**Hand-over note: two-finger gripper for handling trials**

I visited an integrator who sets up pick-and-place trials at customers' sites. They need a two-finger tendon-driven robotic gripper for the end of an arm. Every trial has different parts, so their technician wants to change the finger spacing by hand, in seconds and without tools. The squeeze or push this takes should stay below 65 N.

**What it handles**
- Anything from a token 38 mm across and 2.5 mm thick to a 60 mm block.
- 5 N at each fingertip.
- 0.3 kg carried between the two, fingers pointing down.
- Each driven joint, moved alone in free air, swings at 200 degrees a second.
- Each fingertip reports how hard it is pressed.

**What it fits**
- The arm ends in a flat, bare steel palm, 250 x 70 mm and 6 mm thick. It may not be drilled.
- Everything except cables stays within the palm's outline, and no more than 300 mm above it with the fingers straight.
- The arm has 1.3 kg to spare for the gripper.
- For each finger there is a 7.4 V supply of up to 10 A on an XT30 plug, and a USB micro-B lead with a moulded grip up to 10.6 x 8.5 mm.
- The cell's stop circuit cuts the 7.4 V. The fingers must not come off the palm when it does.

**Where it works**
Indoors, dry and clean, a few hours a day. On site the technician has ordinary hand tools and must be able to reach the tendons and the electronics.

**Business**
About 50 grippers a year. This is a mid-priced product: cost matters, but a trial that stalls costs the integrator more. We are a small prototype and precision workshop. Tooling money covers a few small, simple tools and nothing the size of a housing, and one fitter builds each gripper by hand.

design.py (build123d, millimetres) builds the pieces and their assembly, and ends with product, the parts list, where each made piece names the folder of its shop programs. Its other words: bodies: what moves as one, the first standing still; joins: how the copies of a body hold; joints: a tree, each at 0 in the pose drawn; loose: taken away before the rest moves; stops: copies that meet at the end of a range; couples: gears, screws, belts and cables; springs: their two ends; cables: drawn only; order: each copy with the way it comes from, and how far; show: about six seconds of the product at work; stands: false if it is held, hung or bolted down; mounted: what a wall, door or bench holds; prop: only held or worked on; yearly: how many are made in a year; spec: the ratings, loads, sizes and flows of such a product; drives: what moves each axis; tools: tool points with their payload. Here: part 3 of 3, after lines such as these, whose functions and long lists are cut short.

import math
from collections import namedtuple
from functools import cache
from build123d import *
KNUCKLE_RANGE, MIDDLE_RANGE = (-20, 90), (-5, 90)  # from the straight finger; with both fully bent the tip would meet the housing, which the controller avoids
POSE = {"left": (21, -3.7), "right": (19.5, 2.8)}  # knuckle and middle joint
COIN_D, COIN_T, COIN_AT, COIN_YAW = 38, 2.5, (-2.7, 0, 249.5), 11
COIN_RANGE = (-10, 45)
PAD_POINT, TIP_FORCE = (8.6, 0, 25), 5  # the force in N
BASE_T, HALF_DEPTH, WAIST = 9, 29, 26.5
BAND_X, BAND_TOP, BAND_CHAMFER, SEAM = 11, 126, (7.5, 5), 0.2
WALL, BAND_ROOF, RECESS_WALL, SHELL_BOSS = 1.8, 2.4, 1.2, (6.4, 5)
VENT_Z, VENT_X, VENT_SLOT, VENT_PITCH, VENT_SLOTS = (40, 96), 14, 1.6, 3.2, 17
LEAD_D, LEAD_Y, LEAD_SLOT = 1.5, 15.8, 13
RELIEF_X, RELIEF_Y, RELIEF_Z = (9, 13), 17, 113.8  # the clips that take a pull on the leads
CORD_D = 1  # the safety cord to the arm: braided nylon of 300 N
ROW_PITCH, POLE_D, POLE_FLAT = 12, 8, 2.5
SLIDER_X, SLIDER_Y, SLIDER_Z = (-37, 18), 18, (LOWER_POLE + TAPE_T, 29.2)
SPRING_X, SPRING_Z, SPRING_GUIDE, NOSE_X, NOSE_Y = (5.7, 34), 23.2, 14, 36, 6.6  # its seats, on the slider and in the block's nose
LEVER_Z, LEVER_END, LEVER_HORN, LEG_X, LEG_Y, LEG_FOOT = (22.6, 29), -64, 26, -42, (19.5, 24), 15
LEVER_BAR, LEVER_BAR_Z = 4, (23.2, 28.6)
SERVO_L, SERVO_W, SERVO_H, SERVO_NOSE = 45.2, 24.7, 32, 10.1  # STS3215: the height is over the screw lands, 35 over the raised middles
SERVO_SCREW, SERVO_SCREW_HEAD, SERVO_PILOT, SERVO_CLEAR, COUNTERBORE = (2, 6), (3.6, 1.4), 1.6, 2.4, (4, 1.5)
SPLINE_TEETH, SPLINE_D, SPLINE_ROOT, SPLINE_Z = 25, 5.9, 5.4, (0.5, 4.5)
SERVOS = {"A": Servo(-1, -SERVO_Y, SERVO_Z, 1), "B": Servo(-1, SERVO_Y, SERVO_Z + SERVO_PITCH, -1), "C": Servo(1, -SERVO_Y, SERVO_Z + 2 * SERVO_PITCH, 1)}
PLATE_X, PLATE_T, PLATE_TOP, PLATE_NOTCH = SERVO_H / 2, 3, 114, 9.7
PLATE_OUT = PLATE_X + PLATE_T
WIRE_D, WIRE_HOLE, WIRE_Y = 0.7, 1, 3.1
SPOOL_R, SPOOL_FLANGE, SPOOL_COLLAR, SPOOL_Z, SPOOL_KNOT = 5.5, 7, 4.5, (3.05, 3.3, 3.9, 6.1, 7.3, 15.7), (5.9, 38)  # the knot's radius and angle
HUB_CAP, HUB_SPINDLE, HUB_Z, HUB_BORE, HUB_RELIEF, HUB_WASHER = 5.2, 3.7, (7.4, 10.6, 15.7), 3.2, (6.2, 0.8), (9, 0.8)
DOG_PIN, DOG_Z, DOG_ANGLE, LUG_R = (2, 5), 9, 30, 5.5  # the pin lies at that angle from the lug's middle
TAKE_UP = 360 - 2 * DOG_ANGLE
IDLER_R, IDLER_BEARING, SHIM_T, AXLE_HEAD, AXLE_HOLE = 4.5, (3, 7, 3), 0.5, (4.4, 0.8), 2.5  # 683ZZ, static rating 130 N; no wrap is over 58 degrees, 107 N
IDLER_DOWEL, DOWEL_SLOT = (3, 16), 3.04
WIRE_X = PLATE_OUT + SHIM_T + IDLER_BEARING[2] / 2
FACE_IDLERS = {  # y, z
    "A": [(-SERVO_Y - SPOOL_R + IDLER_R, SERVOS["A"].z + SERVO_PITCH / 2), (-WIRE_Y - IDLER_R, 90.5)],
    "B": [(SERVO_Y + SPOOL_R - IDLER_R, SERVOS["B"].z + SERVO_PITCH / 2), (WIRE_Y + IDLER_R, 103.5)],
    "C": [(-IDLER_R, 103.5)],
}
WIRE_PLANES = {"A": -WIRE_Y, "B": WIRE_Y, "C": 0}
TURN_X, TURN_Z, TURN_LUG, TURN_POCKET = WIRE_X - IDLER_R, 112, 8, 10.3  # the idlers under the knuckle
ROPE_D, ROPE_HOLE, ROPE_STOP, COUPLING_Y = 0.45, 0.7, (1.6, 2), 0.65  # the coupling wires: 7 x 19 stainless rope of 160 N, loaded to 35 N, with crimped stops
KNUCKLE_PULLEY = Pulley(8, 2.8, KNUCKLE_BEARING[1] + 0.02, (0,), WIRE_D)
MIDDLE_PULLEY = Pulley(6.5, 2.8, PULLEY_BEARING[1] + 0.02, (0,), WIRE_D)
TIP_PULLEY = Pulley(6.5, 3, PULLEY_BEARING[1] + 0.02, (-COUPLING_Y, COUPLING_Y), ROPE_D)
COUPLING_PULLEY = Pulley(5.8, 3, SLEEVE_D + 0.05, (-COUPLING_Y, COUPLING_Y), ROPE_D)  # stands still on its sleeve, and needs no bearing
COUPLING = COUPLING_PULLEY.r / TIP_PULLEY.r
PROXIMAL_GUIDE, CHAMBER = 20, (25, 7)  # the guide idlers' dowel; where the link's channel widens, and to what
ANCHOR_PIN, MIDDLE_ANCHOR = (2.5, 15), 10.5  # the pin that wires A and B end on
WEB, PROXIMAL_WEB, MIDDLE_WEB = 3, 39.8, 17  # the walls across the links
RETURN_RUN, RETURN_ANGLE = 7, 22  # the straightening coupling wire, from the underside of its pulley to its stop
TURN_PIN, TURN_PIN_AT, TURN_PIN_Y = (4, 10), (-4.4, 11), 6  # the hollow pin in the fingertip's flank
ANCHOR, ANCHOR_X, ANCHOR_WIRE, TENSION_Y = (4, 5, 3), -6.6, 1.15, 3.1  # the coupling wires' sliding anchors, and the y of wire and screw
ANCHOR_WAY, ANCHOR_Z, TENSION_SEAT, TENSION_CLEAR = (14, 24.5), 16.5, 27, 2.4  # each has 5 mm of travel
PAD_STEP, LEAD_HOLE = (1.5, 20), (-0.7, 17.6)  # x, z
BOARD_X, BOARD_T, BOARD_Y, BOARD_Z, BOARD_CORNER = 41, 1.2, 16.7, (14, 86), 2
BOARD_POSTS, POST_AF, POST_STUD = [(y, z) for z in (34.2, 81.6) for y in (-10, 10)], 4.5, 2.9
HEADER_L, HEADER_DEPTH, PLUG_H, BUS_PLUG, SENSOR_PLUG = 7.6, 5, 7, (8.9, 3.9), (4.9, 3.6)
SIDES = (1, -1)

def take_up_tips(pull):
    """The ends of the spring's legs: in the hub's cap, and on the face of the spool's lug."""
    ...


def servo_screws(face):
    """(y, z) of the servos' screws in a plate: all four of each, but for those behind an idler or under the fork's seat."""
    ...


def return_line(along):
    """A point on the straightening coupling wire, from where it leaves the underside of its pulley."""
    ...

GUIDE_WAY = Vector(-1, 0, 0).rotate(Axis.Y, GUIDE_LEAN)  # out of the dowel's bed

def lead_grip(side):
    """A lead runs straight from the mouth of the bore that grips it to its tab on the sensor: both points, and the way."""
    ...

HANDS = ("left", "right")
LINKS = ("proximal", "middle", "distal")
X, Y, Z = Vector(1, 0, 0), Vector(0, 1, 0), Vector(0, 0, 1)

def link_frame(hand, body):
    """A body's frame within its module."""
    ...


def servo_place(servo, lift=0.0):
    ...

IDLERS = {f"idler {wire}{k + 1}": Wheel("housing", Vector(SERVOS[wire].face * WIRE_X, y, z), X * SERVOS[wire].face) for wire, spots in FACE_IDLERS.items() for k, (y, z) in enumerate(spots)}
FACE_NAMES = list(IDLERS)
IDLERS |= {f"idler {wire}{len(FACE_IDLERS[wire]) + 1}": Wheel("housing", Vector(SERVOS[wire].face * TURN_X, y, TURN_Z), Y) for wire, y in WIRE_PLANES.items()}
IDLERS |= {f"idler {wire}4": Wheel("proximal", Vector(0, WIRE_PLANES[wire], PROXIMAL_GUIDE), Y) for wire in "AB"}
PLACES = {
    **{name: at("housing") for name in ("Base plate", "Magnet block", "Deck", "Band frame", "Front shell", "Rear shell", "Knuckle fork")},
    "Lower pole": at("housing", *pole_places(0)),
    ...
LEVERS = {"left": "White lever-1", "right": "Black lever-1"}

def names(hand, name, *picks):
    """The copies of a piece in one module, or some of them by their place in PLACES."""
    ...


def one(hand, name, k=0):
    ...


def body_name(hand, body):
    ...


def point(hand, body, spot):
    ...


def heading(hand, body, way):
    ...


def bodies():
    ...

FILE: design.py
# ---------------------------------------------------------------- wires and leads
def belt(wheels):
    """(body, a, b, heading) along a taut wire over wheels (body in, body out, a, b, radius) in one plane; a positive radius is passed anticlockwise."""
    runs = [math.atan2(q[3] - p[3], q[2] - p[2]) - math.asin((q[4] - p[4]) / math.hypot(q[2] - p[2], q[3] - p[3])) for p, q in zip(wheels, wheels[1:])]
    path = []
    for (first, last, a, b, r), come, go in zip(wheels, [runs[0], *runs], [*runs, runs[-1]]):
        turn = math.copysign(((go - come) * math.copysign(1, r)) % math.tau, r) if r else 0
        steps = math.ceil(abs(turn) / math.radians(50))
        for k in range(steps + 1):
            t = come + turn * k / max(steps, 1)
            path.append((last if k else first, a + r * math.sin(t), b - r * math.cos(t), t))
    return path


def finger_run(hand, y, wheels):
    """A wire in the plane y of the finger, over wheels (body in, body out, x, z, radius) given in the frame of the second body."""
    spots = [(link_frame(hand, last) * Pos(x, 0, z)).position for _, last, x, z, _ in wheels]
    path = belt([(first, last, p.X, p.Z, r) for (first, last, *_, r), p in zip(wheels, spots)])
    return [(body, (x, y, z), (math.cos(t), 0, math.sin(t))) for body, x, z, t in path]


IDLER_TURNS = {"A": (-1, 1), "B": (1, -1), "C": (1,)}  # how a wire passes each idler on its plate; 1 is anticlockwise


def plate_run(wire):
    """A drive wire from its knot in the spool, about twice round the drum, and over the idlers on the plate."""
    servo = SERVOS[wire]
    turn = servo.pull * servo.face
    wheels = [("housing", "housing", servo.y, servo.z, turn * SPOOL_R)]
    wheels += [("housing", "housing", y, z, way * IDLER_R) for way, (y, z) in zip(IDLER_TURNS[wire], FACE_IDLERS[wire])]
    (*_, leave), *path, _ = belt([*wheels, ("housing", "housing", WIRE_PLANES[wire], TURN_Z, 0)])
    knot = math.radians((0 if servo.y < 0 else 180) + turn * (90 - DOG_ANGLE - SPOOL_KNOT[1]))
    wrap, run = ((leave - knot) * turn - math.pi) % math.tau + 3 * math.pi, []
    steps = math.ceil(wrap / math.radians(60))
    for k in range(steps + 1):
        t, r = knot + turn * wrap * k / steps, turn * SPOOL_R
        x = PLATE_X + SPOOL_Z[3] - WIRE_D * (0.5 + wrap * k / steps / math.tau)
        run.append((f"spool {wire}" if k < steps else "housing", (servo.face * x, servo.y + r * math.sin(t), servo.z - r * math.cos(t)), (0, math.cos(t), math.sin(t))))
    return run + [(body, (servo.face * WIRE_X, y, z), (0, math.cos(t), math.sin(t))) for body, y, z, t in path]


def eye(body, z, pin, side):
    """A wire's end round a pin, back to where it is spliced into itself."""
    r = (pin + WIRE_D) / 2
    return [(body, body, 0, z, side * r), (body, body, -side * r, z - r, 0)]


def wire_runs(hand):
    """A bends both joints, B bends the knuckle and straightens the middle joint, C straightens the knuckle."""
    h, p, m, _ = "housing", *LINKS
    runs = [plate_run(wire) + finger_run(hand, WIRE_PLANES[wire], [
        (h, h, -WIRE_X, 0, 0), (h, h, -TURN_X, TURN_Z, -IDLER_R), (h, p, 0, 0, KNUCKLE_PULLEY.r), (p, p, 0, PROXIMAL_GUIDE, -IDLER_R),
        (p, m, 0, 0, s * MIDDLE_PULLEY.r), *eye(m, MIDDLE_ANCHOR, ANCHOR_PIN[0], -s)])[1:] for wire, s in (("A", 1), ("B", -1))]
    return [*runs, plate_run("C") + finger_run(hand, 0, [
        (h, h, WIRE_X, 0, 0), (h, h, TURN_X, TURN_Z, IDLER_R), (h, p, 0, 0, -KNUCKLE_PULLEY.r), *eye(p, PROXIMAL_GUIDE, IDLER_DOWEL[0], 1)])[1:]]


def rope_runs(hand):
    """Two crossed wires make the tip follow the middle joint: each runs from its stop in the proximal link, behind the hollow pin, to its anchor."""
    p, m, d = LINKS
    returned, runs = return_line(RETURN_RUN + ROPE_STOP[1]), []
    for s, start in ((1, (-COUPLING_PULLEY.r, PROXIMAL_WEB - ROPE_STOP[1])), (-1, (returned.X, returned.Z))):
        run = finger_run(hand, s * COUPLING_Y, [(p, p, *start, 0), (p, m, 0, 0, -s * COUPLING_PULLEY.r), (m, d, 0, 0, s * TIP_PULLEY.r),
                                                (d, d, *TURN_PIN_AT, -(TURN_PIN[0] + ROPE_D) / 2), (d, d, ANCHOR_X, ANCHOR_Z, 0)])
        ends = [(link_frame(hand, d) * Pos(ANCHOR_X, s * ANCHOR_WIRE, z)).position for z in (ANCHOR_Z, ANCHOR_Z + ANCHOR[2] + ROPE_STOP[1])]
        runs.append([*run[:-1], *((d, spot, ends[1] - ends[0]) for spot in ends)])
    return runs


def plug_end(name, k):
    """Where a lead leaves a plug, and its way."""
    place = PLACES[name][k][1]
    end = (place * Pos(0, 0, PLUG_H)).position
    return end, (end - place.position).normalized()


def lead_runs(s):
    """A sensor lead from its plug, over the front plate, through its clip, out of the band, up the flank and through its grip to its tab on the sensor."""
    x, z = LEAD_HOLE
    start, way = plug_end("Sensor plug", 0)
    mouth, tab, inward = lead_grip(s)
    return [("housing", start + Y * s, way), ("housing", (34.5, s * 3, 99), (-0.6, s * 0.35, 0.7)),
            ("housing", (28.5, s * 11.5, 104.5), (-0.5, s * 0.7, 0.5)), ("housing", (23.6, s * LEAD_Y, 109.5), (-0.6, s * 0.15, 0.75)),
            ("housing", (17.5, s * (RELIEF_Y - 0.4), RELIEF_Z), -X), *(("housing", (along, s * RELIEF_Y, RELIEF_Z), -X) for along in (RELIEF_X[1] + 0.5, RELIEF_X[0] - 0.5)),
            ("housing", (0.8, s * LEAD_Y, 121.5), Z),
            ("housing", (0.8, s * LEAD_Y, BAND_TOP + 1), Z), ("proximal", (0, s * 14.6, 7), (-0.2, -s * 0.06, 1)), ("proximal", (-2.4, s * 13.6, 24), (-0.1, 0, 1)),
            ("proximal", (-4.2, s * 13.2, 50), Z), ("middle", (-3.2, s * 12, 21), (0.05, -s * 0.03, 1)), ("distal", (x - 0.3, s * 10.8, z - 5.5), (0.08, -s * 0.1, 1)),
            ("distal", mouth, inward), ("distal", tab, inward)]


def bus_runs():
    """A three-core lead from each servo's socket to its header, with a loop that lets the plug come out; the top servo's comes round the side of the block."""
    gap, top = (SERVO_L / 2 + WAIST - WALL) / 2, SERVOS["C"].z
    loops = {"A": [((24, 10, 46), (0, -1, 0.5)), ((25, -2, 54), -Y), ((28, -14, 46), (0.2, -1, -0.4))],
             "B": [((25, -10, 68), (0, 1, -0.2)), ((28, 2, 63), -Z), ((30, -10, 56), (0, -1, -0.1))],
             "C": [((-PLATE_OUT - 4.5, 19.5, top), Y), ((-PLATE_OUT, gap, top), X), ((PLATE_OUT, gap, top), X), ((26, 19, 86), (0, -0.3, -1)), ((27, 10, 70), -Y),
                   ((28, -2, 75), -Y), ((31, -13, 68), (0, -1, -0.4))]}
    runs = []
    for k, wire in enumerate(SERVOS):
        end, way = plug_end("Bus plug", k)
        runs.append([("housing", *spot) for spot in (plug_end("Bus plug", len(SERVOS) + k), *loops[wire], (end + way * 3.8 - X * 3.8, X), (end, -way))])
    return runs


def cord_run():
    """The safety cord, drawn from the sole's edge: up the flank, round the band through its lowest vents, and knotted to itself."""
    z, edge = sum(VENT_Z) / 2 - (VENT_SLOTS - 1) / 2 * VENT_PITCH, BAND_X - SEAM - 1
    middle, r, sole = WAIST - WALL / 2, (WALL + CORD_D) / 2 + 0.1, HALF_DEPTH + CORD_D / 2 + 0.1
    spots = [((0, sole, 1), Z), ((0, sole, BASE_T), Z), ((0, middle + r, 2 * BASE_T), Z), ((0, middle + r, z - 6), Z), ((6, middle + r, z), X),
             ((edge, middle + r, z), X), ((edge + r, middle, z), -Y), ((edge, middle - r, z), -X),
             ((-edge, middle - r, z), -X), ((-edge - r, middle, z), Y), ((-edge, middle + r, z), X), ((3, middle + r, z), X)]
    return [("housing", *spot) for spot in spots]


def cables(hand):
    def cable(d, finish, run, frame_of=None):
        return {"d": d, "finish": finish, "through": [[body_name(hand, body), point(hand, frame_of or body, spot), heading(hand, frame_of or body, way)] for body, spot, way in run]}

    return ([cable(WIRE_D, "dark grey plastic", run, "housing") for run in wire_runs(hand)] + [cable(ROPE_D, "steel", run, "housing") for run in rope_runs(hand)]
            + [cable(LEAD_D, "#0a5a9c plastic", lead_runs(s)) for s in SIDES] + [cable(1.2, "black plastic", run) for run in bus_runs()]
            + [cable(CORD_D, "black plastic", cord_run())])


# ---------------------------------------------------------------- joints and drives
def joints(hand):
    def joint(name, kind, parent, child, spot, axis, **more):
        return {"name": f"{hand} {name}", "type": kind, "on": body_name(hand, parent), "moves": f"{hand} {child}", "at": point(hand, child, spot), "axis": heading(hand, child, axis), **more}

    knuckle, middle = POSE[hand]
    bend = [v - middle for v in MIDDLE_RANGE]
    axes = {wire: ((s.face * PLATE_X, s.y, s.z), X * s.face) for wire, s in SERVOS.items()}
    return [
        # The finger's ranges are the controller's: heels and ledges stop each link 2 to 3 degrees further back, and the stud stops the curl.
        joint("knuckle", "hinge", "housing", "proximal", (0, 0, 0), Y, range=[v - knuckle for v in KNUCKLE_RANGE]),
        joint("middle joint", "hinge", "proximal", "middle", (0, 0, 0), Y, range=bend),
        joint("tip joint", "hinge", "middle", "distal", (0, 0, 0), Y, range=[v * COUPLING for v in bend]),
        joint("magnet switch", "slide", "housing", "slider", (0, 0, sum(SLIDER_Z) / 2), X, range=[0, ROW_PITCH], holds_by="hand"),
        *(joint(f"spool {wire}", "hinge", "housing", f"spool {wire}", *axes[wire]) for wire in SERVOS),
        # The wire's pull holds each spool's lug against its hub's pin; they part only while the wire is slack.
        *(joint(f"take-up {wire}", "hinge", f"spool {wire}", f"hub {wire}", *axes[wire], range=sorted((0, s.pull * TAKE_UP)), holds_by="load") for wire, s in SERVOS.items()),
        *(joint(name, "hinge", body, name, middle, axis) for name, (body, middle, axis) in IDLERS.items()),
    ]


def couples(hand):
    def couple(follows, drive, ratio):
        return {"follows": f"{hand} {follows}", "drive": f"{hand} {drive}", "ratio": round(ratio, 4), "cable": True}

    winds = (("A", "middle joint", MIDDLE_PULLEY.r), ("B", "middle joint", -MIDDLE_PULLEY.r), ("C", "knuckle", -KNUCKLE_PULLEY.r))
    return [couple("tip joint", "middle joint", COUPLING), *(couple(f"spool {wire}", drive, -SERVOS[wire].pull * r / SPOOL_R) for wire, drive, r in winds)]


def drives(hand):
    """Each servo gives 0.49 N m, or 89 N of wire; the pulleys pass on 95% of it to the knuckle and 92% to the middle joint.

    The controller reads each servo's current and speed and caps its torque at 110 N of wire, which leaves it its free speed of 310 degrees a second.
    It caps the knuckle's bending torque, A and B less C, at 0.6 N m: 30 N on the lowest rib, or 4.7 N m on a foot that holds 5.5 N m and 46 N of shear.
    """
    def servo(k):
        return [one(hand, "Servo case", k), one(hand, "Servo output", k)]

    return [{"joint": f"{hand} knuckle", "by": servo(2), "rated": 0.6, "peak": 0.6, "speed": 200},
            *({"joint": f"{hand} middle joint", "by": servo(k), "rated": 0.53, "peak": 0.66, "speed": 200, "with": f"{hand} knuckle"} for k in (0, 1))]


def stops(hand):
    return ([{"joint": f"{hand} magnet switch", "at": end, "between": [one(hand, "Slider"), one(hand, "Stop screw")]} for end in (0, ROW_PITCH)]
            + [{"joint": f"{hand} take-up {wire}", "at": end, "between": [one(hand, "Spool", k), one(hand, "Spool pin", k)]}
               for k, (wire, servo) in enumerate(SERVOS.items()) for end in (0, servo.pull * TAKE_UP)])


TAKE_UP_SPRINGS = {"A": ("Right hand spring", 0), "B": ("Left hand spring", 0), "C": ("Right hand spring", 1)}

def springs(hand):
    def spring(copy, *ends):
        return {"copy": copy, **{key: [body_name(hand, body), point(hand, "housing", spot)] for key, (body, spot) in zip(("from", "to"), ends)}}

    found = [spring(one(hand, "Return spring"), ("slider", (SPRING_X[0], 0, SPRING_Z)), ("housing", (SPRING_X[1], 0, SPRING_Z)))]
    for wire, servo in SERVOS.items():
        tips = [(servo_place(servo) * Pos(tip)).position for tip in take_up_tips(servo.pull)]
        found.append(spring(one(hand, *TAKE_UP_SPRINGS[wire]), *zip((f"hub {wire}", f"spool {wire}"), tips)))
    return found


# ---------------------------------------------------------------- joins
INSERT_HOSTS = ["Deck"] * 5 + ["Band frame"] * 2 + ["Front shell"] * 2 + ["Rear shell"] * 2 + ["Slider"] * 2 + ["Magnet block"] * 2


def joins(hand):
    def each(name, hosts, how):
        """Copy k of a piece is joined to hosts[k], a name or (name, k); a single name holds all."""
        hosts = [hosts] * len(PLACES[name]) if isinstance(hosts, str) else hosts
        return [[copy, one(hand, *host) if isinstance(host, tuple) else one(hand, host), how] for copy, host in zip(names(hand, name), hosts)]

    def matching(name):
        return [(name, k) for k in range(len(PLACES[name]))]

    return [
        *each("Insert", INSERT_HOSTS, "press"),  # knurled, and melted in with a hot iron
        *each("Lower pole", "Magnet block", "glue"), *each("Upper pole", "Slider", "glue"), *each("Magnet", ["Magnet block"] * 2 + ["Slider"] * 2, "glue"),
        *each("Glide tape", "Magnet block", "glue"), *each("Front shell", "Band frame", "snap"), *each("Rear shell", "Band frame", "snap"),
        *each("Spool bearing outer", ["Rear plate"] * 2 + ["Front plate"], "glue"), *each("Spool pin", matching("Spool hub"), "press"),
        *each("Spool bearing inner", matching("Spool hub"), "press"),  # a push fit
        *each("Idler bearing outer", matching("Idler"), "glue"), *each("Idler axle", ["Rear plate"] * 4 + ["Front plate"], "press"),
        *each("Idler dowel", ["Knuckle fork"] * 2 + ["Proximal link"], "glue"),
        *each("Idler bearing inner", matching("Idler axle") + [("Idler dowel", k) for k in (0, 0, 1, 2, 2)], "press"),
        *(join for name in ("USB socket", "Power socket", "Bus header", "Sensor header") for join in each(name, "Control board", "solder")),
        *each("Bus plug", matching("Bus header") + matching("Servo case"), "press"), *each("Sensor plug", "Sensor header", "press"),  # friction locks, undone by hand
        *each("Joint pin", ["Knuckle fork", "Proximal link"], "press"), *each("Tip pin", "Middle link", "press"),
        *each("Joint bearing outer", ["Proximal link"] * 2 + ["Middle link"] * 2 + ["Distal link"] * 2, "press"),
        *each("Joint bearing inner", [("Joint sleeve", 0)] * 2 + [("Joint sleeve", 1)] * 2 + ["Tip sleeve"] * 2, "glue"),
        *each("Knuckle bearing outer", matching("Knuckle pulley"), "glue"), *each("Pulley bearing outer", [*matching("Middle pulley"), "Tip pulley"], "glue"),
        *each("Anchor pin", "Middle link", "press"), *each("Hollow pin", "Distal link", "press"), *each("Stop stud", "Distal link", "press"),
        *(join for link in ("Proximal", "Middle") for side in ("back", "front") for join in each(f"{link} {side} cover", f"{link} link", "snap")),
        *each("Nail", "Distal link", "snap"), *each("Tip pad", "Distal link", "glue"), *each("Tip sensor", "Distal link", "glue"),
        *each("Proximal grip", "Proximal front cover", "glue"), *each("Middle grip", "Middle front cover", "glue"),
    ]


# ---------------------------------------------------------------- order of assembly
def module_steps(hand):
    def move(copies, way, travel, body="housing"):
        return {"put": copies, "from": heading(hand, body, way), "travel": travel}

    def put(name, way, travel, *picks, body="housing"):
        return move(names(hand, name, *picks), way, travel, body)

    def start(name, k=0):
        return {"put": [one(hand, name, k)]}

    def group(name, *steps):
        return {"group": f"{hand} {name}", "steps": list(steps)}

    def fit(name, way, travel, body="housing"):
        return move([f"@{hand} {name}"], way, travel, body)

    def both_faces(name, first, travel):
        """Four copies in the order of corners(): two from the front, two from the rear."""
        return [put(name, X, travel, first, first + 1), put(name, -X, travel, first + 2, first + 3)]

    def bearing(kind, k, way, travel, body="housing"):
        return move([one(hand, f"{kind} bearing outer", k), one(hand, f"{kind} bearing inner", k)], way, travel, body)

    def idler(name):
        k, axis = list(IDLERS).index(name), IDLERS[name].axis
        axle = [put("Idler axle", axis, 10, k), put("Idler shim", -axis, 10, k)] if name in FACE_NAMES else []
        return group(name, start("Idler", k), bearing("Idler", k, axis, 6), *axle)

    def dowel_set(k, *idlers):
        """Idlers are pressed onto their dowel from its ends, to a depth stop."""
        return group(f"dowel {k}", start("Idler dowel", k), *(fit(name, Y * s, 14) for name, s in zip(idlers, (-1, 1))))

    def servo(k):
        return move([one(hand, "Servo case", k), one(hand, "Servo output", k)], X, 45)

    def spool(wire):
        """The hub stands on an anvil while its bearing is pressed on, by the inner ring and flush with its end.

        The set then slides onto the spline and into the plate's seat, where it is bonded; it centres its servo before the servo's screws are driven.
        """
        k, out = list(SERVOS).index(wire), X * SERVOS[wire].face
        spring, copy = TAKE_UP_SPRINGS[wire]
        return [group(f"spool {wire}", start("Spool hub", k), put("Spool pin", Y * -math.copysign(1, SERVOS[wire].y), 8, k), put("Spool", -out, 18, k),
                      bearing("Spool", k, -out, 6), put(spring, out, 10, copy)),
                fit(f"spool {wire}", out, 20), put("Spool screw", out, 20, k)]

    def wheel(name, k, kind, copy, body):
        label = f"{name.lower()} {k}"
        return [group(label, start(name, k), bearing(kind, copy, Y, 6)), fit(label, -Z, 26, body)]

    def cartridge(k, sleeve, pulleys):
        """The link lies on its flank: the pulleys are stacked on one bearing, and the sleeve is pushed through them before the link is moved."""
        body = LINKS[k]
        return [start(f"{body.title()} link"), bearing("Joint", 2 * k + 1, -Y, 10, body), *pulleys, put(sleeve[0], Y, 22, sleeve[1]), bearing("Joint", 2 * k, Y, 10, body)]

    def covers(body):
        title = body.title()
        return [group(f"{body} front", start(f"{title} front cover"), put(f"{title} grip", -X, 14, body=body)),
                fit(f"{body} front", X, 14, body), put(f"{title} back cover", -X, 20, body=body)]

    front_screws = len(servo_screws(1))
    return [
        start("Base plate"), group("block", start("Magnet block"), put("Insert", -Z, 8, 13, 14)), fit("block", Z, 10), put("Frame screw", -Z, 16, 12, 13),
        put("Lower pole", Z, 35), put("Magnet", Z, 25, 0, 1), put("Glide tape", Z, 20),
        group("deck", start("Deck"), put("Insert", -Z, 8, *range(4)), put("Insert", Z, 8, 4)), fit("deck", Z, 10), put("Foot screw", -Z, 38),
        group("slider", start("Slider"), put("Insert", -X, 8, 11, 12), put("Upper pole", Z, 18), put("Magnet", Z, 15, 2, 3), put("Return spring", X, 20)),
        fit("slider", -X, 90), put("Stop screw", Z, 15),
        *map(idler, IDLERS), dowel_set(0, "idler A3", "idler B3"), dowel_set(1, "idler C2"), dowel_set(2, "idler A4", "idler B4"),
        group("fork", start("Knuckle fork"), fit("dowel 0", -X, 12), fit("dowel 1", X, 12)),
        group("front plate", start("Front plate"), fit("idler C1", X, 10)),
        group("drive", start("Rear plate"), *(fit(name, -X, 10) for name in FACE_NAMES[:4]), *map(servo, range(3)),
              *spool("A"), *spool("B"), put("Servo screw", -X, 24, *range(front_screws, len(PLACES["Servo screw"]))),
              fit("fork", Z, 15), fit("front plate", X, 12), *spool("C"), put("Servo screw", X, 24, *range(front_screws)), *both_faces("Frame screw", 4, 32),
              put("Standoff", X, 20), put("Bus plug", X, 32, 3, 4), put("Bus plug", -X, 24, 5)),
        fit("drive", Z, 35), *both_faces("Frame screw", 0, 40),
        group("band", start("Band frame"), put("Insert", X, 8, 5, 6)), fit("band", Z, 140), put("Frame screw", X, 40, 8, 9),
        group("distal link", *cartridge(2, ("Tip sleeve", 0), wheel("Tip pulley", 0, "Pulley", 2, "distal")), put("Hollow pin", Y, 16), put("Stop stud", X, 8, body="distal"),
              *(put("Wire anchor", -X, 10, k, body="distal") for k in (0, 1)), put("Tension screw", Z, 18, body="distal"),
              put("Tip sensor", X, 12, body="distal"), put("Tip pad", X, 18, body="distal")),
        # the eyes of wires A and B are slipped onto the anchor pin as it goes in, and that of wire C lies between the idlers on the last dowel
        group("middle link", *cartridge(1, ("Joint sleeve", 1), [*wheel("Middle pulley", 0, "Pulley", 0, "middle"), put("Coupling pulley", -Z, 26, body="middle"),
                                                                *wheel("Middle pulley", 1, "Pulley", 1, "middle")]),
              put("Anchor pin", Y, 22), fit("distal link", Z, 22, "distal"), put("Tip pin", Y, 24)),
        group("finger", *cartridge(0, ("Joint sleeve", 0), [step for k in range(3) for step in wheel("Knuckle pulley", k, "Knuckle", k, "proximal")]),
              fit("dowel 2", GUIDE_WAY, 22, "proximal"), fit("middle link", Z, 22, "middle"), put("Joint pin", Y, 26, 1)),
        fit("finger", Z, 30, "proximal"), put("Joint pin", Y, 40, 0),
        # the five wires are threaded with the finger in place and its covers off; only the coupling wires' stops are steps
        put("Rope stop", -X, 14, 0, 1, body="proximal"), *(put("Rope stop", -X, 10, k, body="distal") for k in (2, 3)),
        group("board", start("Control board"), *(put(name, -X, 12) for name in ("USB socket", "Power socket", "Bus header", "Sensor header"))),
        fit("board", X, 20), put("Board screw", X, 15), put("Bus plug", -Y, 20, 0, 1, 2),
        put("Sensor plug", Z, 15),  # its leads go through the band before their contacts are pushed into it
        group("front shell", start("Front shell"), put("Insert", -Z, 8, 7, 8)), fit("front shell", X, 55),
        group("rear shell", start("Rear shell"), put("Insert", -Z, 8, 9, 10)), fit("rear shell", -X, 55),
        put("Shell screw", -Z, 18), move([LEVERS[hand]], -X, 20), put("Frame screw", -X, 36, 10, 11),
        *covers("proximal"), *covers("middle"), put("Nail", -X, 14, body="distal"),
    ]


def made(name, material, finish):
    return {name: {"folder": name.lower().replace(" ", "_"), "material": material, "finish": finish}}


def bought_bearing(kind, name, outer, inner):
    return {f"{kind} bearing {ring}": {"bought": name, "finish": "steel", "grams": grams} for ring, grams in (("outer", outer), ("inner", inner))}


def thread(d, pitch, start, end, male=True):
    return {"male": male, "d": d, "pitch": pitch, "from": [0, 0, start], "to": [0, 0, end]}


def both(make):
    return [item for hand in HANDS for item in make(hand)]


def finger_pose(**angles):
    """Joint values for fingers at (knuckle, middle joint) degrees from straight."""
    return {f"{hand} {name}": round(v - rest, 2) for hand, pose in angles.items() for name, v, rest in zip(("knuckle", "middle joint"), pose, POSE[hand])}


BLACK, WHITE = "#1c1d1f plastic", "#ebe8e2 plastic"
SERVO_NAME = "serial bus servo STS3215 7.4 V, 345:1 steel gears, 12-bit encoder, 0.49 N m rated"
product = {
    "name": "Modular two-finger wire-driven robot hand",
    "yearly": 50,
    "pieces": {
        **{k: v for name in ("Base plate", "Deck", "Band frame", "Proximal link", "Middle link", "Distal link") for k, v in made(name, "PA12", BLACK).items()},
        **{k: v for name in ("Magnet block", "Slider", "Front shell", "Rear shell", "Proximal back cover", "Proximal front cover", "Middle back cover", "Middle front cover", "Nail")
           for k, v in made(name, "PA12", WHITE).items()},
        "White lever": {"folder": "lever", "material": "PA12", "finish": WHITE},
        "Black lever": {"folder": "lever", "material": "PA12", "finish": BLACK},
        **made("Lower pole", "free-cutting steel 11SMnPb30", "nickel"),
        **made("Upper pole", "free-cutting steel 11SMnPb30", "nickel"),
        **made("Return spring", "stainless steel 304", "steel"),
        **made("Right hand spring", "spring steel", "steel"),
        **made("Left hand spring", "spring steel", "steel"),
        **made("Knuckle fork", "aluminium 6061-T6", "black anodised"),
        **made("Front plate", "aluminium 6061-T6", "aluminium"),
        **made("Rear plate", "aluminium 6061-T6", "aluminium"),
        **made("Spool", "aluminium 6061-T6", "aluminium"),
        **made("Spool hub", "aluminium 7075-T6", "aluminium"),
        **made("Idler", "aluminium 6061-T6", "aluminium"),
        **made("Idler axle", "alloy steel 42CrMo4", "blackened steel"),
        **made("Joint pin", "alloy steel 42CrMo4", "blackened steel"),
        **made("Tip pin", "alloy steel 42CrMo4", "blackened steel"),
        **made("Joint sleeve", "stainless steel 303", "steel"),
        **made("Tip sleeve", "stainless steel 303", "steel"),
        **made("Knuckle pulley", "aluminium 6061-T6", "aluminium"),
        **made("Middle pulley", "aluminium 6061-T6", "aluminium"),
        **made("Coupling pulley", "aluminium 6061-T6", "aluminium"),
        **made("Tip pulley", "aluminium 6061-T6", "aluminium"),
        **made("Wire anchor", "brass C360", "brass"),
        **made("Tip pad", "rubber NBR", "black rubber"),
        **made("Proximal grip", "rubber NBR", "black rubber"),
        **made("Middle grip", "rubber NBR", "black rubber"),
        **made("Control board", "FR4", "green plastic"),
        "Servo case": {"bought": SERVO_NAME, "finish": "dark grey plastic", "grams": 54},
        "Servo output": {"bought": SERVO_NAME, "finish": "steel", "grams": 1, "threads": [thread(3, 0.5, SPLINE_Z[1], -1.5, False)]},
        "Magnet": {"bought": "neodymium bar magnet N52 20 x 8 x 8, magnetised lengthwise", "finish": "nickel", "grams": 9.6},
        "Glide tape": {"bought": "self-adhesive PTFE glide tape, 0.13 thick", "finish": "#b9a27a plastic", "grams": 0.5},
        **bought_bearing("Joint", "flanged ball bearing MF106ZZ 6 x 10 x 3", 0.55, 0.2),
        **bought_bearing("Knuckle", "ball bearing MR126 6 x 12 x 3", 1.1, 0.2),
        **bought_bearing("Pulley", "ball bearing MR106ZZ 6 x 10 x 3", 0.5, 0.2),
        **bought_bearing("Spool", "ball bearing MR128 8 x 12 x 2.5", 0.5, 0.2),
        **bought_bearing("Idler", "ball bearing 683ZZ 3 x 7 x 3", 0.35, 0.1),
        "Idler shim": {"bought": "bearing shim washer 3 x 4.4 x 0.5", "finish": "steel", "material": "stainless steel 304"},
        "Tip sensor": {"bought": "force-sensitive resistor FSR 400 Short, 7.6 mm", "finish": "#b08a3c plastic", "grams": 0.1},
        "USB socket": {"bought": "USB micro-B receptacle Amphenol 10118194", "finish": "steel", "grams": 0.3},
        "Power socket": {"bought": "power connector XT30PW-M 15 A", "finish": "black plastic", "grams": 1.5},
        "Bus header": {"bought": "right-angle header Molex 5268-03A 3 A", "finish": "white plastic", "grams": 0.3},
        "Sensor header": {"bought": "right-angle header JST S2B-PH-K", "finish": "white plastic", "grams": 0.2},
        "Bus plug": {"bought": "keyed plug Molex 5264-03 3 A", "finish": "white plastic", "grams": 0.3},
        "Sensor plug": {"bought": "keyed plug JST PHR-2", "finish": "white plastic", "grams": 0.1},
        "Rope stop": {"bought": "crimp stop sleeve 1.6 x 2 for 0.45 wire rope", "finish": "brass", "material": "brass C260"},
        "Foot screw": {"bought": "ISO4762 M2.5x30"},
        "Shell screw": {"bought": "ISO4762 M2.5x10"},
        "Stop screw": {"bought": "ISO4762 M2.5x10"},
        "Frame screw": {"bought": "ISO4762 M2.5x8"},  # those in aluminium are set in thread locker
        "Servo screw": {"bought": "thread-forming pan head screw 2 x 6 for plastics", "finish": "steel", "grams": 0.17, "threads": [thread(SERVO_SCREW[0], -0.8, 0, -SERVO_SCREW[1])]},
        "Spool screw": {"bought": "button head screw M3 x 16 to ISO 7380, with captive washer and locking patch", "finish": "steel", "grams": 1.3, "threads": [thread(3, 0.5, -HUB_WASHER[1], -16)]},
        "Board screw": {"bought": "ISO7380 M2.5x6"},
        "Tension screw": {"bought": "socket cap screw M2 x 12 to ISO 4762, with locking patch", "finish": "blackened steel", "grams": 0.35, "threads": [thread(2, 0.4, 0, -12)]},
        "Insert": {"bought": "INSERT M2.5x4"},
        "Standoff": {"bought": "male-female hexagon spacer M2.5 x 22, aluminium", "finish": "aluminium", "material": "aluminium 6061-T6",
                     "threads": [thread(2.5, 0.45, 0, -POST_STUD), thread(2.5, 0.45, BOARD_X - PLATE_OUT, BOARD_X - PLATE_OUT - 7, False)]},
        "Idler dowel": {"bought": "ISO2338 3x16"},
        "Spool pin": {"bought": "ISO2338 2x5"},
        "Anchor pin": {"bought": "hardened dowel pin 2.5 x 15, knurled at one end", "finish": "steel", "material": "bearing steel 100Cr6"},
        "Hollow pin": {"bought": "coiled spring pin 4 x 10 to ISO 8751", "finish": "blackened steel", "grams": 0.35},
        "Stop stud": {"bought": "round head grooved pin 1.4 x 6 to ISO 8746", "finish": "blackened steel", "grams": 0.1},
        "Coin": {"bought": "play coin 38 x 2.5", "finish": "gold", "grams": 4, "prop": True},
    },
    "bodies": bodies(),
    "joins": both(joins),
    # The coin hangs by friction between the two pads
    "joints": [*both(joints), {"name": "coin", "type": "slide", "on": "housings", "moves": "coin", "at": list(COIN_AT), "axis": [0, 0, 1], "range": list(COIN_RANGE), "loose": True}],
    "couples": both(couples),
    "drives": both(drives),
    "stops": both(stops),
    "springs": both(springs),
    "tools": [{"on": one(hand, "Tip pad"), "at": point(hand, "distal", PAD_POINT), "payload_kg": 0.15} for hand in HANDS],
    # Rails of each module:
    #   7.4 V, 7.5 A with all three servos stalled: from the host through its stop circuit, at the XT30 socket; an 8 A fuse, then one 3 A header and lead for each of servos A, B and C.
    #     Each servo has its driver, encoder and current sensing inside, takes 0.8 A at 110 N of wire and 2.5 A stalled,
    #     and is addressed on the one-wire bus from the controller's PA2. There are no brakes or fans.
    #   5 V, 0.1 A: from the USB socket, so that the controller stays up when the stop circuit opens. A TVS array at the socket guards it and both data lines.
    #   3.3 V, 0.05 A: from the board's regulator, for the controller and the fingertip sensor, whose two blue leads end at the sensor header and PA0.
    "cables": both(cables),
    "order": [*({"group": f"{hand} module", "steps": module_steps(hand)} for hand in HANDS), {"put": ["@left module"]},
              {"put": ["@right module"], "from": [1, 0, 0], "travel": 40}, {"put": ["Coin-1"], "from": [0, 0, 1], "travel": 45}],
    "show": [
        {"move": finger_pose(left=(8.3, 15), right=(11.2, 15)) | {"coin": -4}, "seconds": 0.4, "steady": True},
        {"move": finger_pose(left=(-1.6, 30), right=(1.4, 30)) | {"coin": -9}, "seconds": 0.4, "steady": True},
        {"move": finger_pose(left=(8.3, 15), right=(11.2, 15)) | {"coin": -4}, "seconds": 0.4, "steady": True},
        {"move": finger_pose(**POSE) | {"coin": 0}, "seconds": 0.4, "steady": True},
        {"move": finger_pose(left=(-18, 0), right=(-18, 0)) | {"coin": COIN_RANGE[1]}, "seconds": 0.7},
        {"move": finger_pose(left=(-18, 85), right=(-18, 85)), "seconds": 0.9},
        {"move": finger_pose(left=(-18, 0), right=(-18, 0)), "seconds": 0.6},
        {"move": finger_pose(left=(40, 0), right=(-18, 0)), "seconds": 0.6},
        {"move": finger_pose(left=(10, 0), right=(10, 0)) | {"left magnet switch": ROW_PITCH, "right magnet switch": ROW_PITCH}, "seconds": 0.6},
        {"move": {"coin": 0, "left magnet switch": 0, "right magnet switch": 0}, "seconds": 0.5},
        {"move": finger_pose(**POSE), "seconds": 0.7},
    ],
    "stands": False,
    "mounted": both(lambda hand: names(hand, "Base plate")),  # the magnets hold each sole on the arm's steel palm
    "spec": {
        "grams": 1000,
        "volts": 7.4,
        "loads": [{"on": one("left", "Tip pad"), "newtons": TIP_FORCE, "way": heading("left", "distal", -X), "at": point("left", "distal", PAD_POINT)},  # the right module is the same
                  {"on": LEVERS["left"], "newtons": 55, "way": [1, 0, 0], "at": point("left", "slider", (LEVER_END + 2.2, 0, sum(LEVER_BAR_Z) / 2))}],  # spring, magnets and friction
    },
}
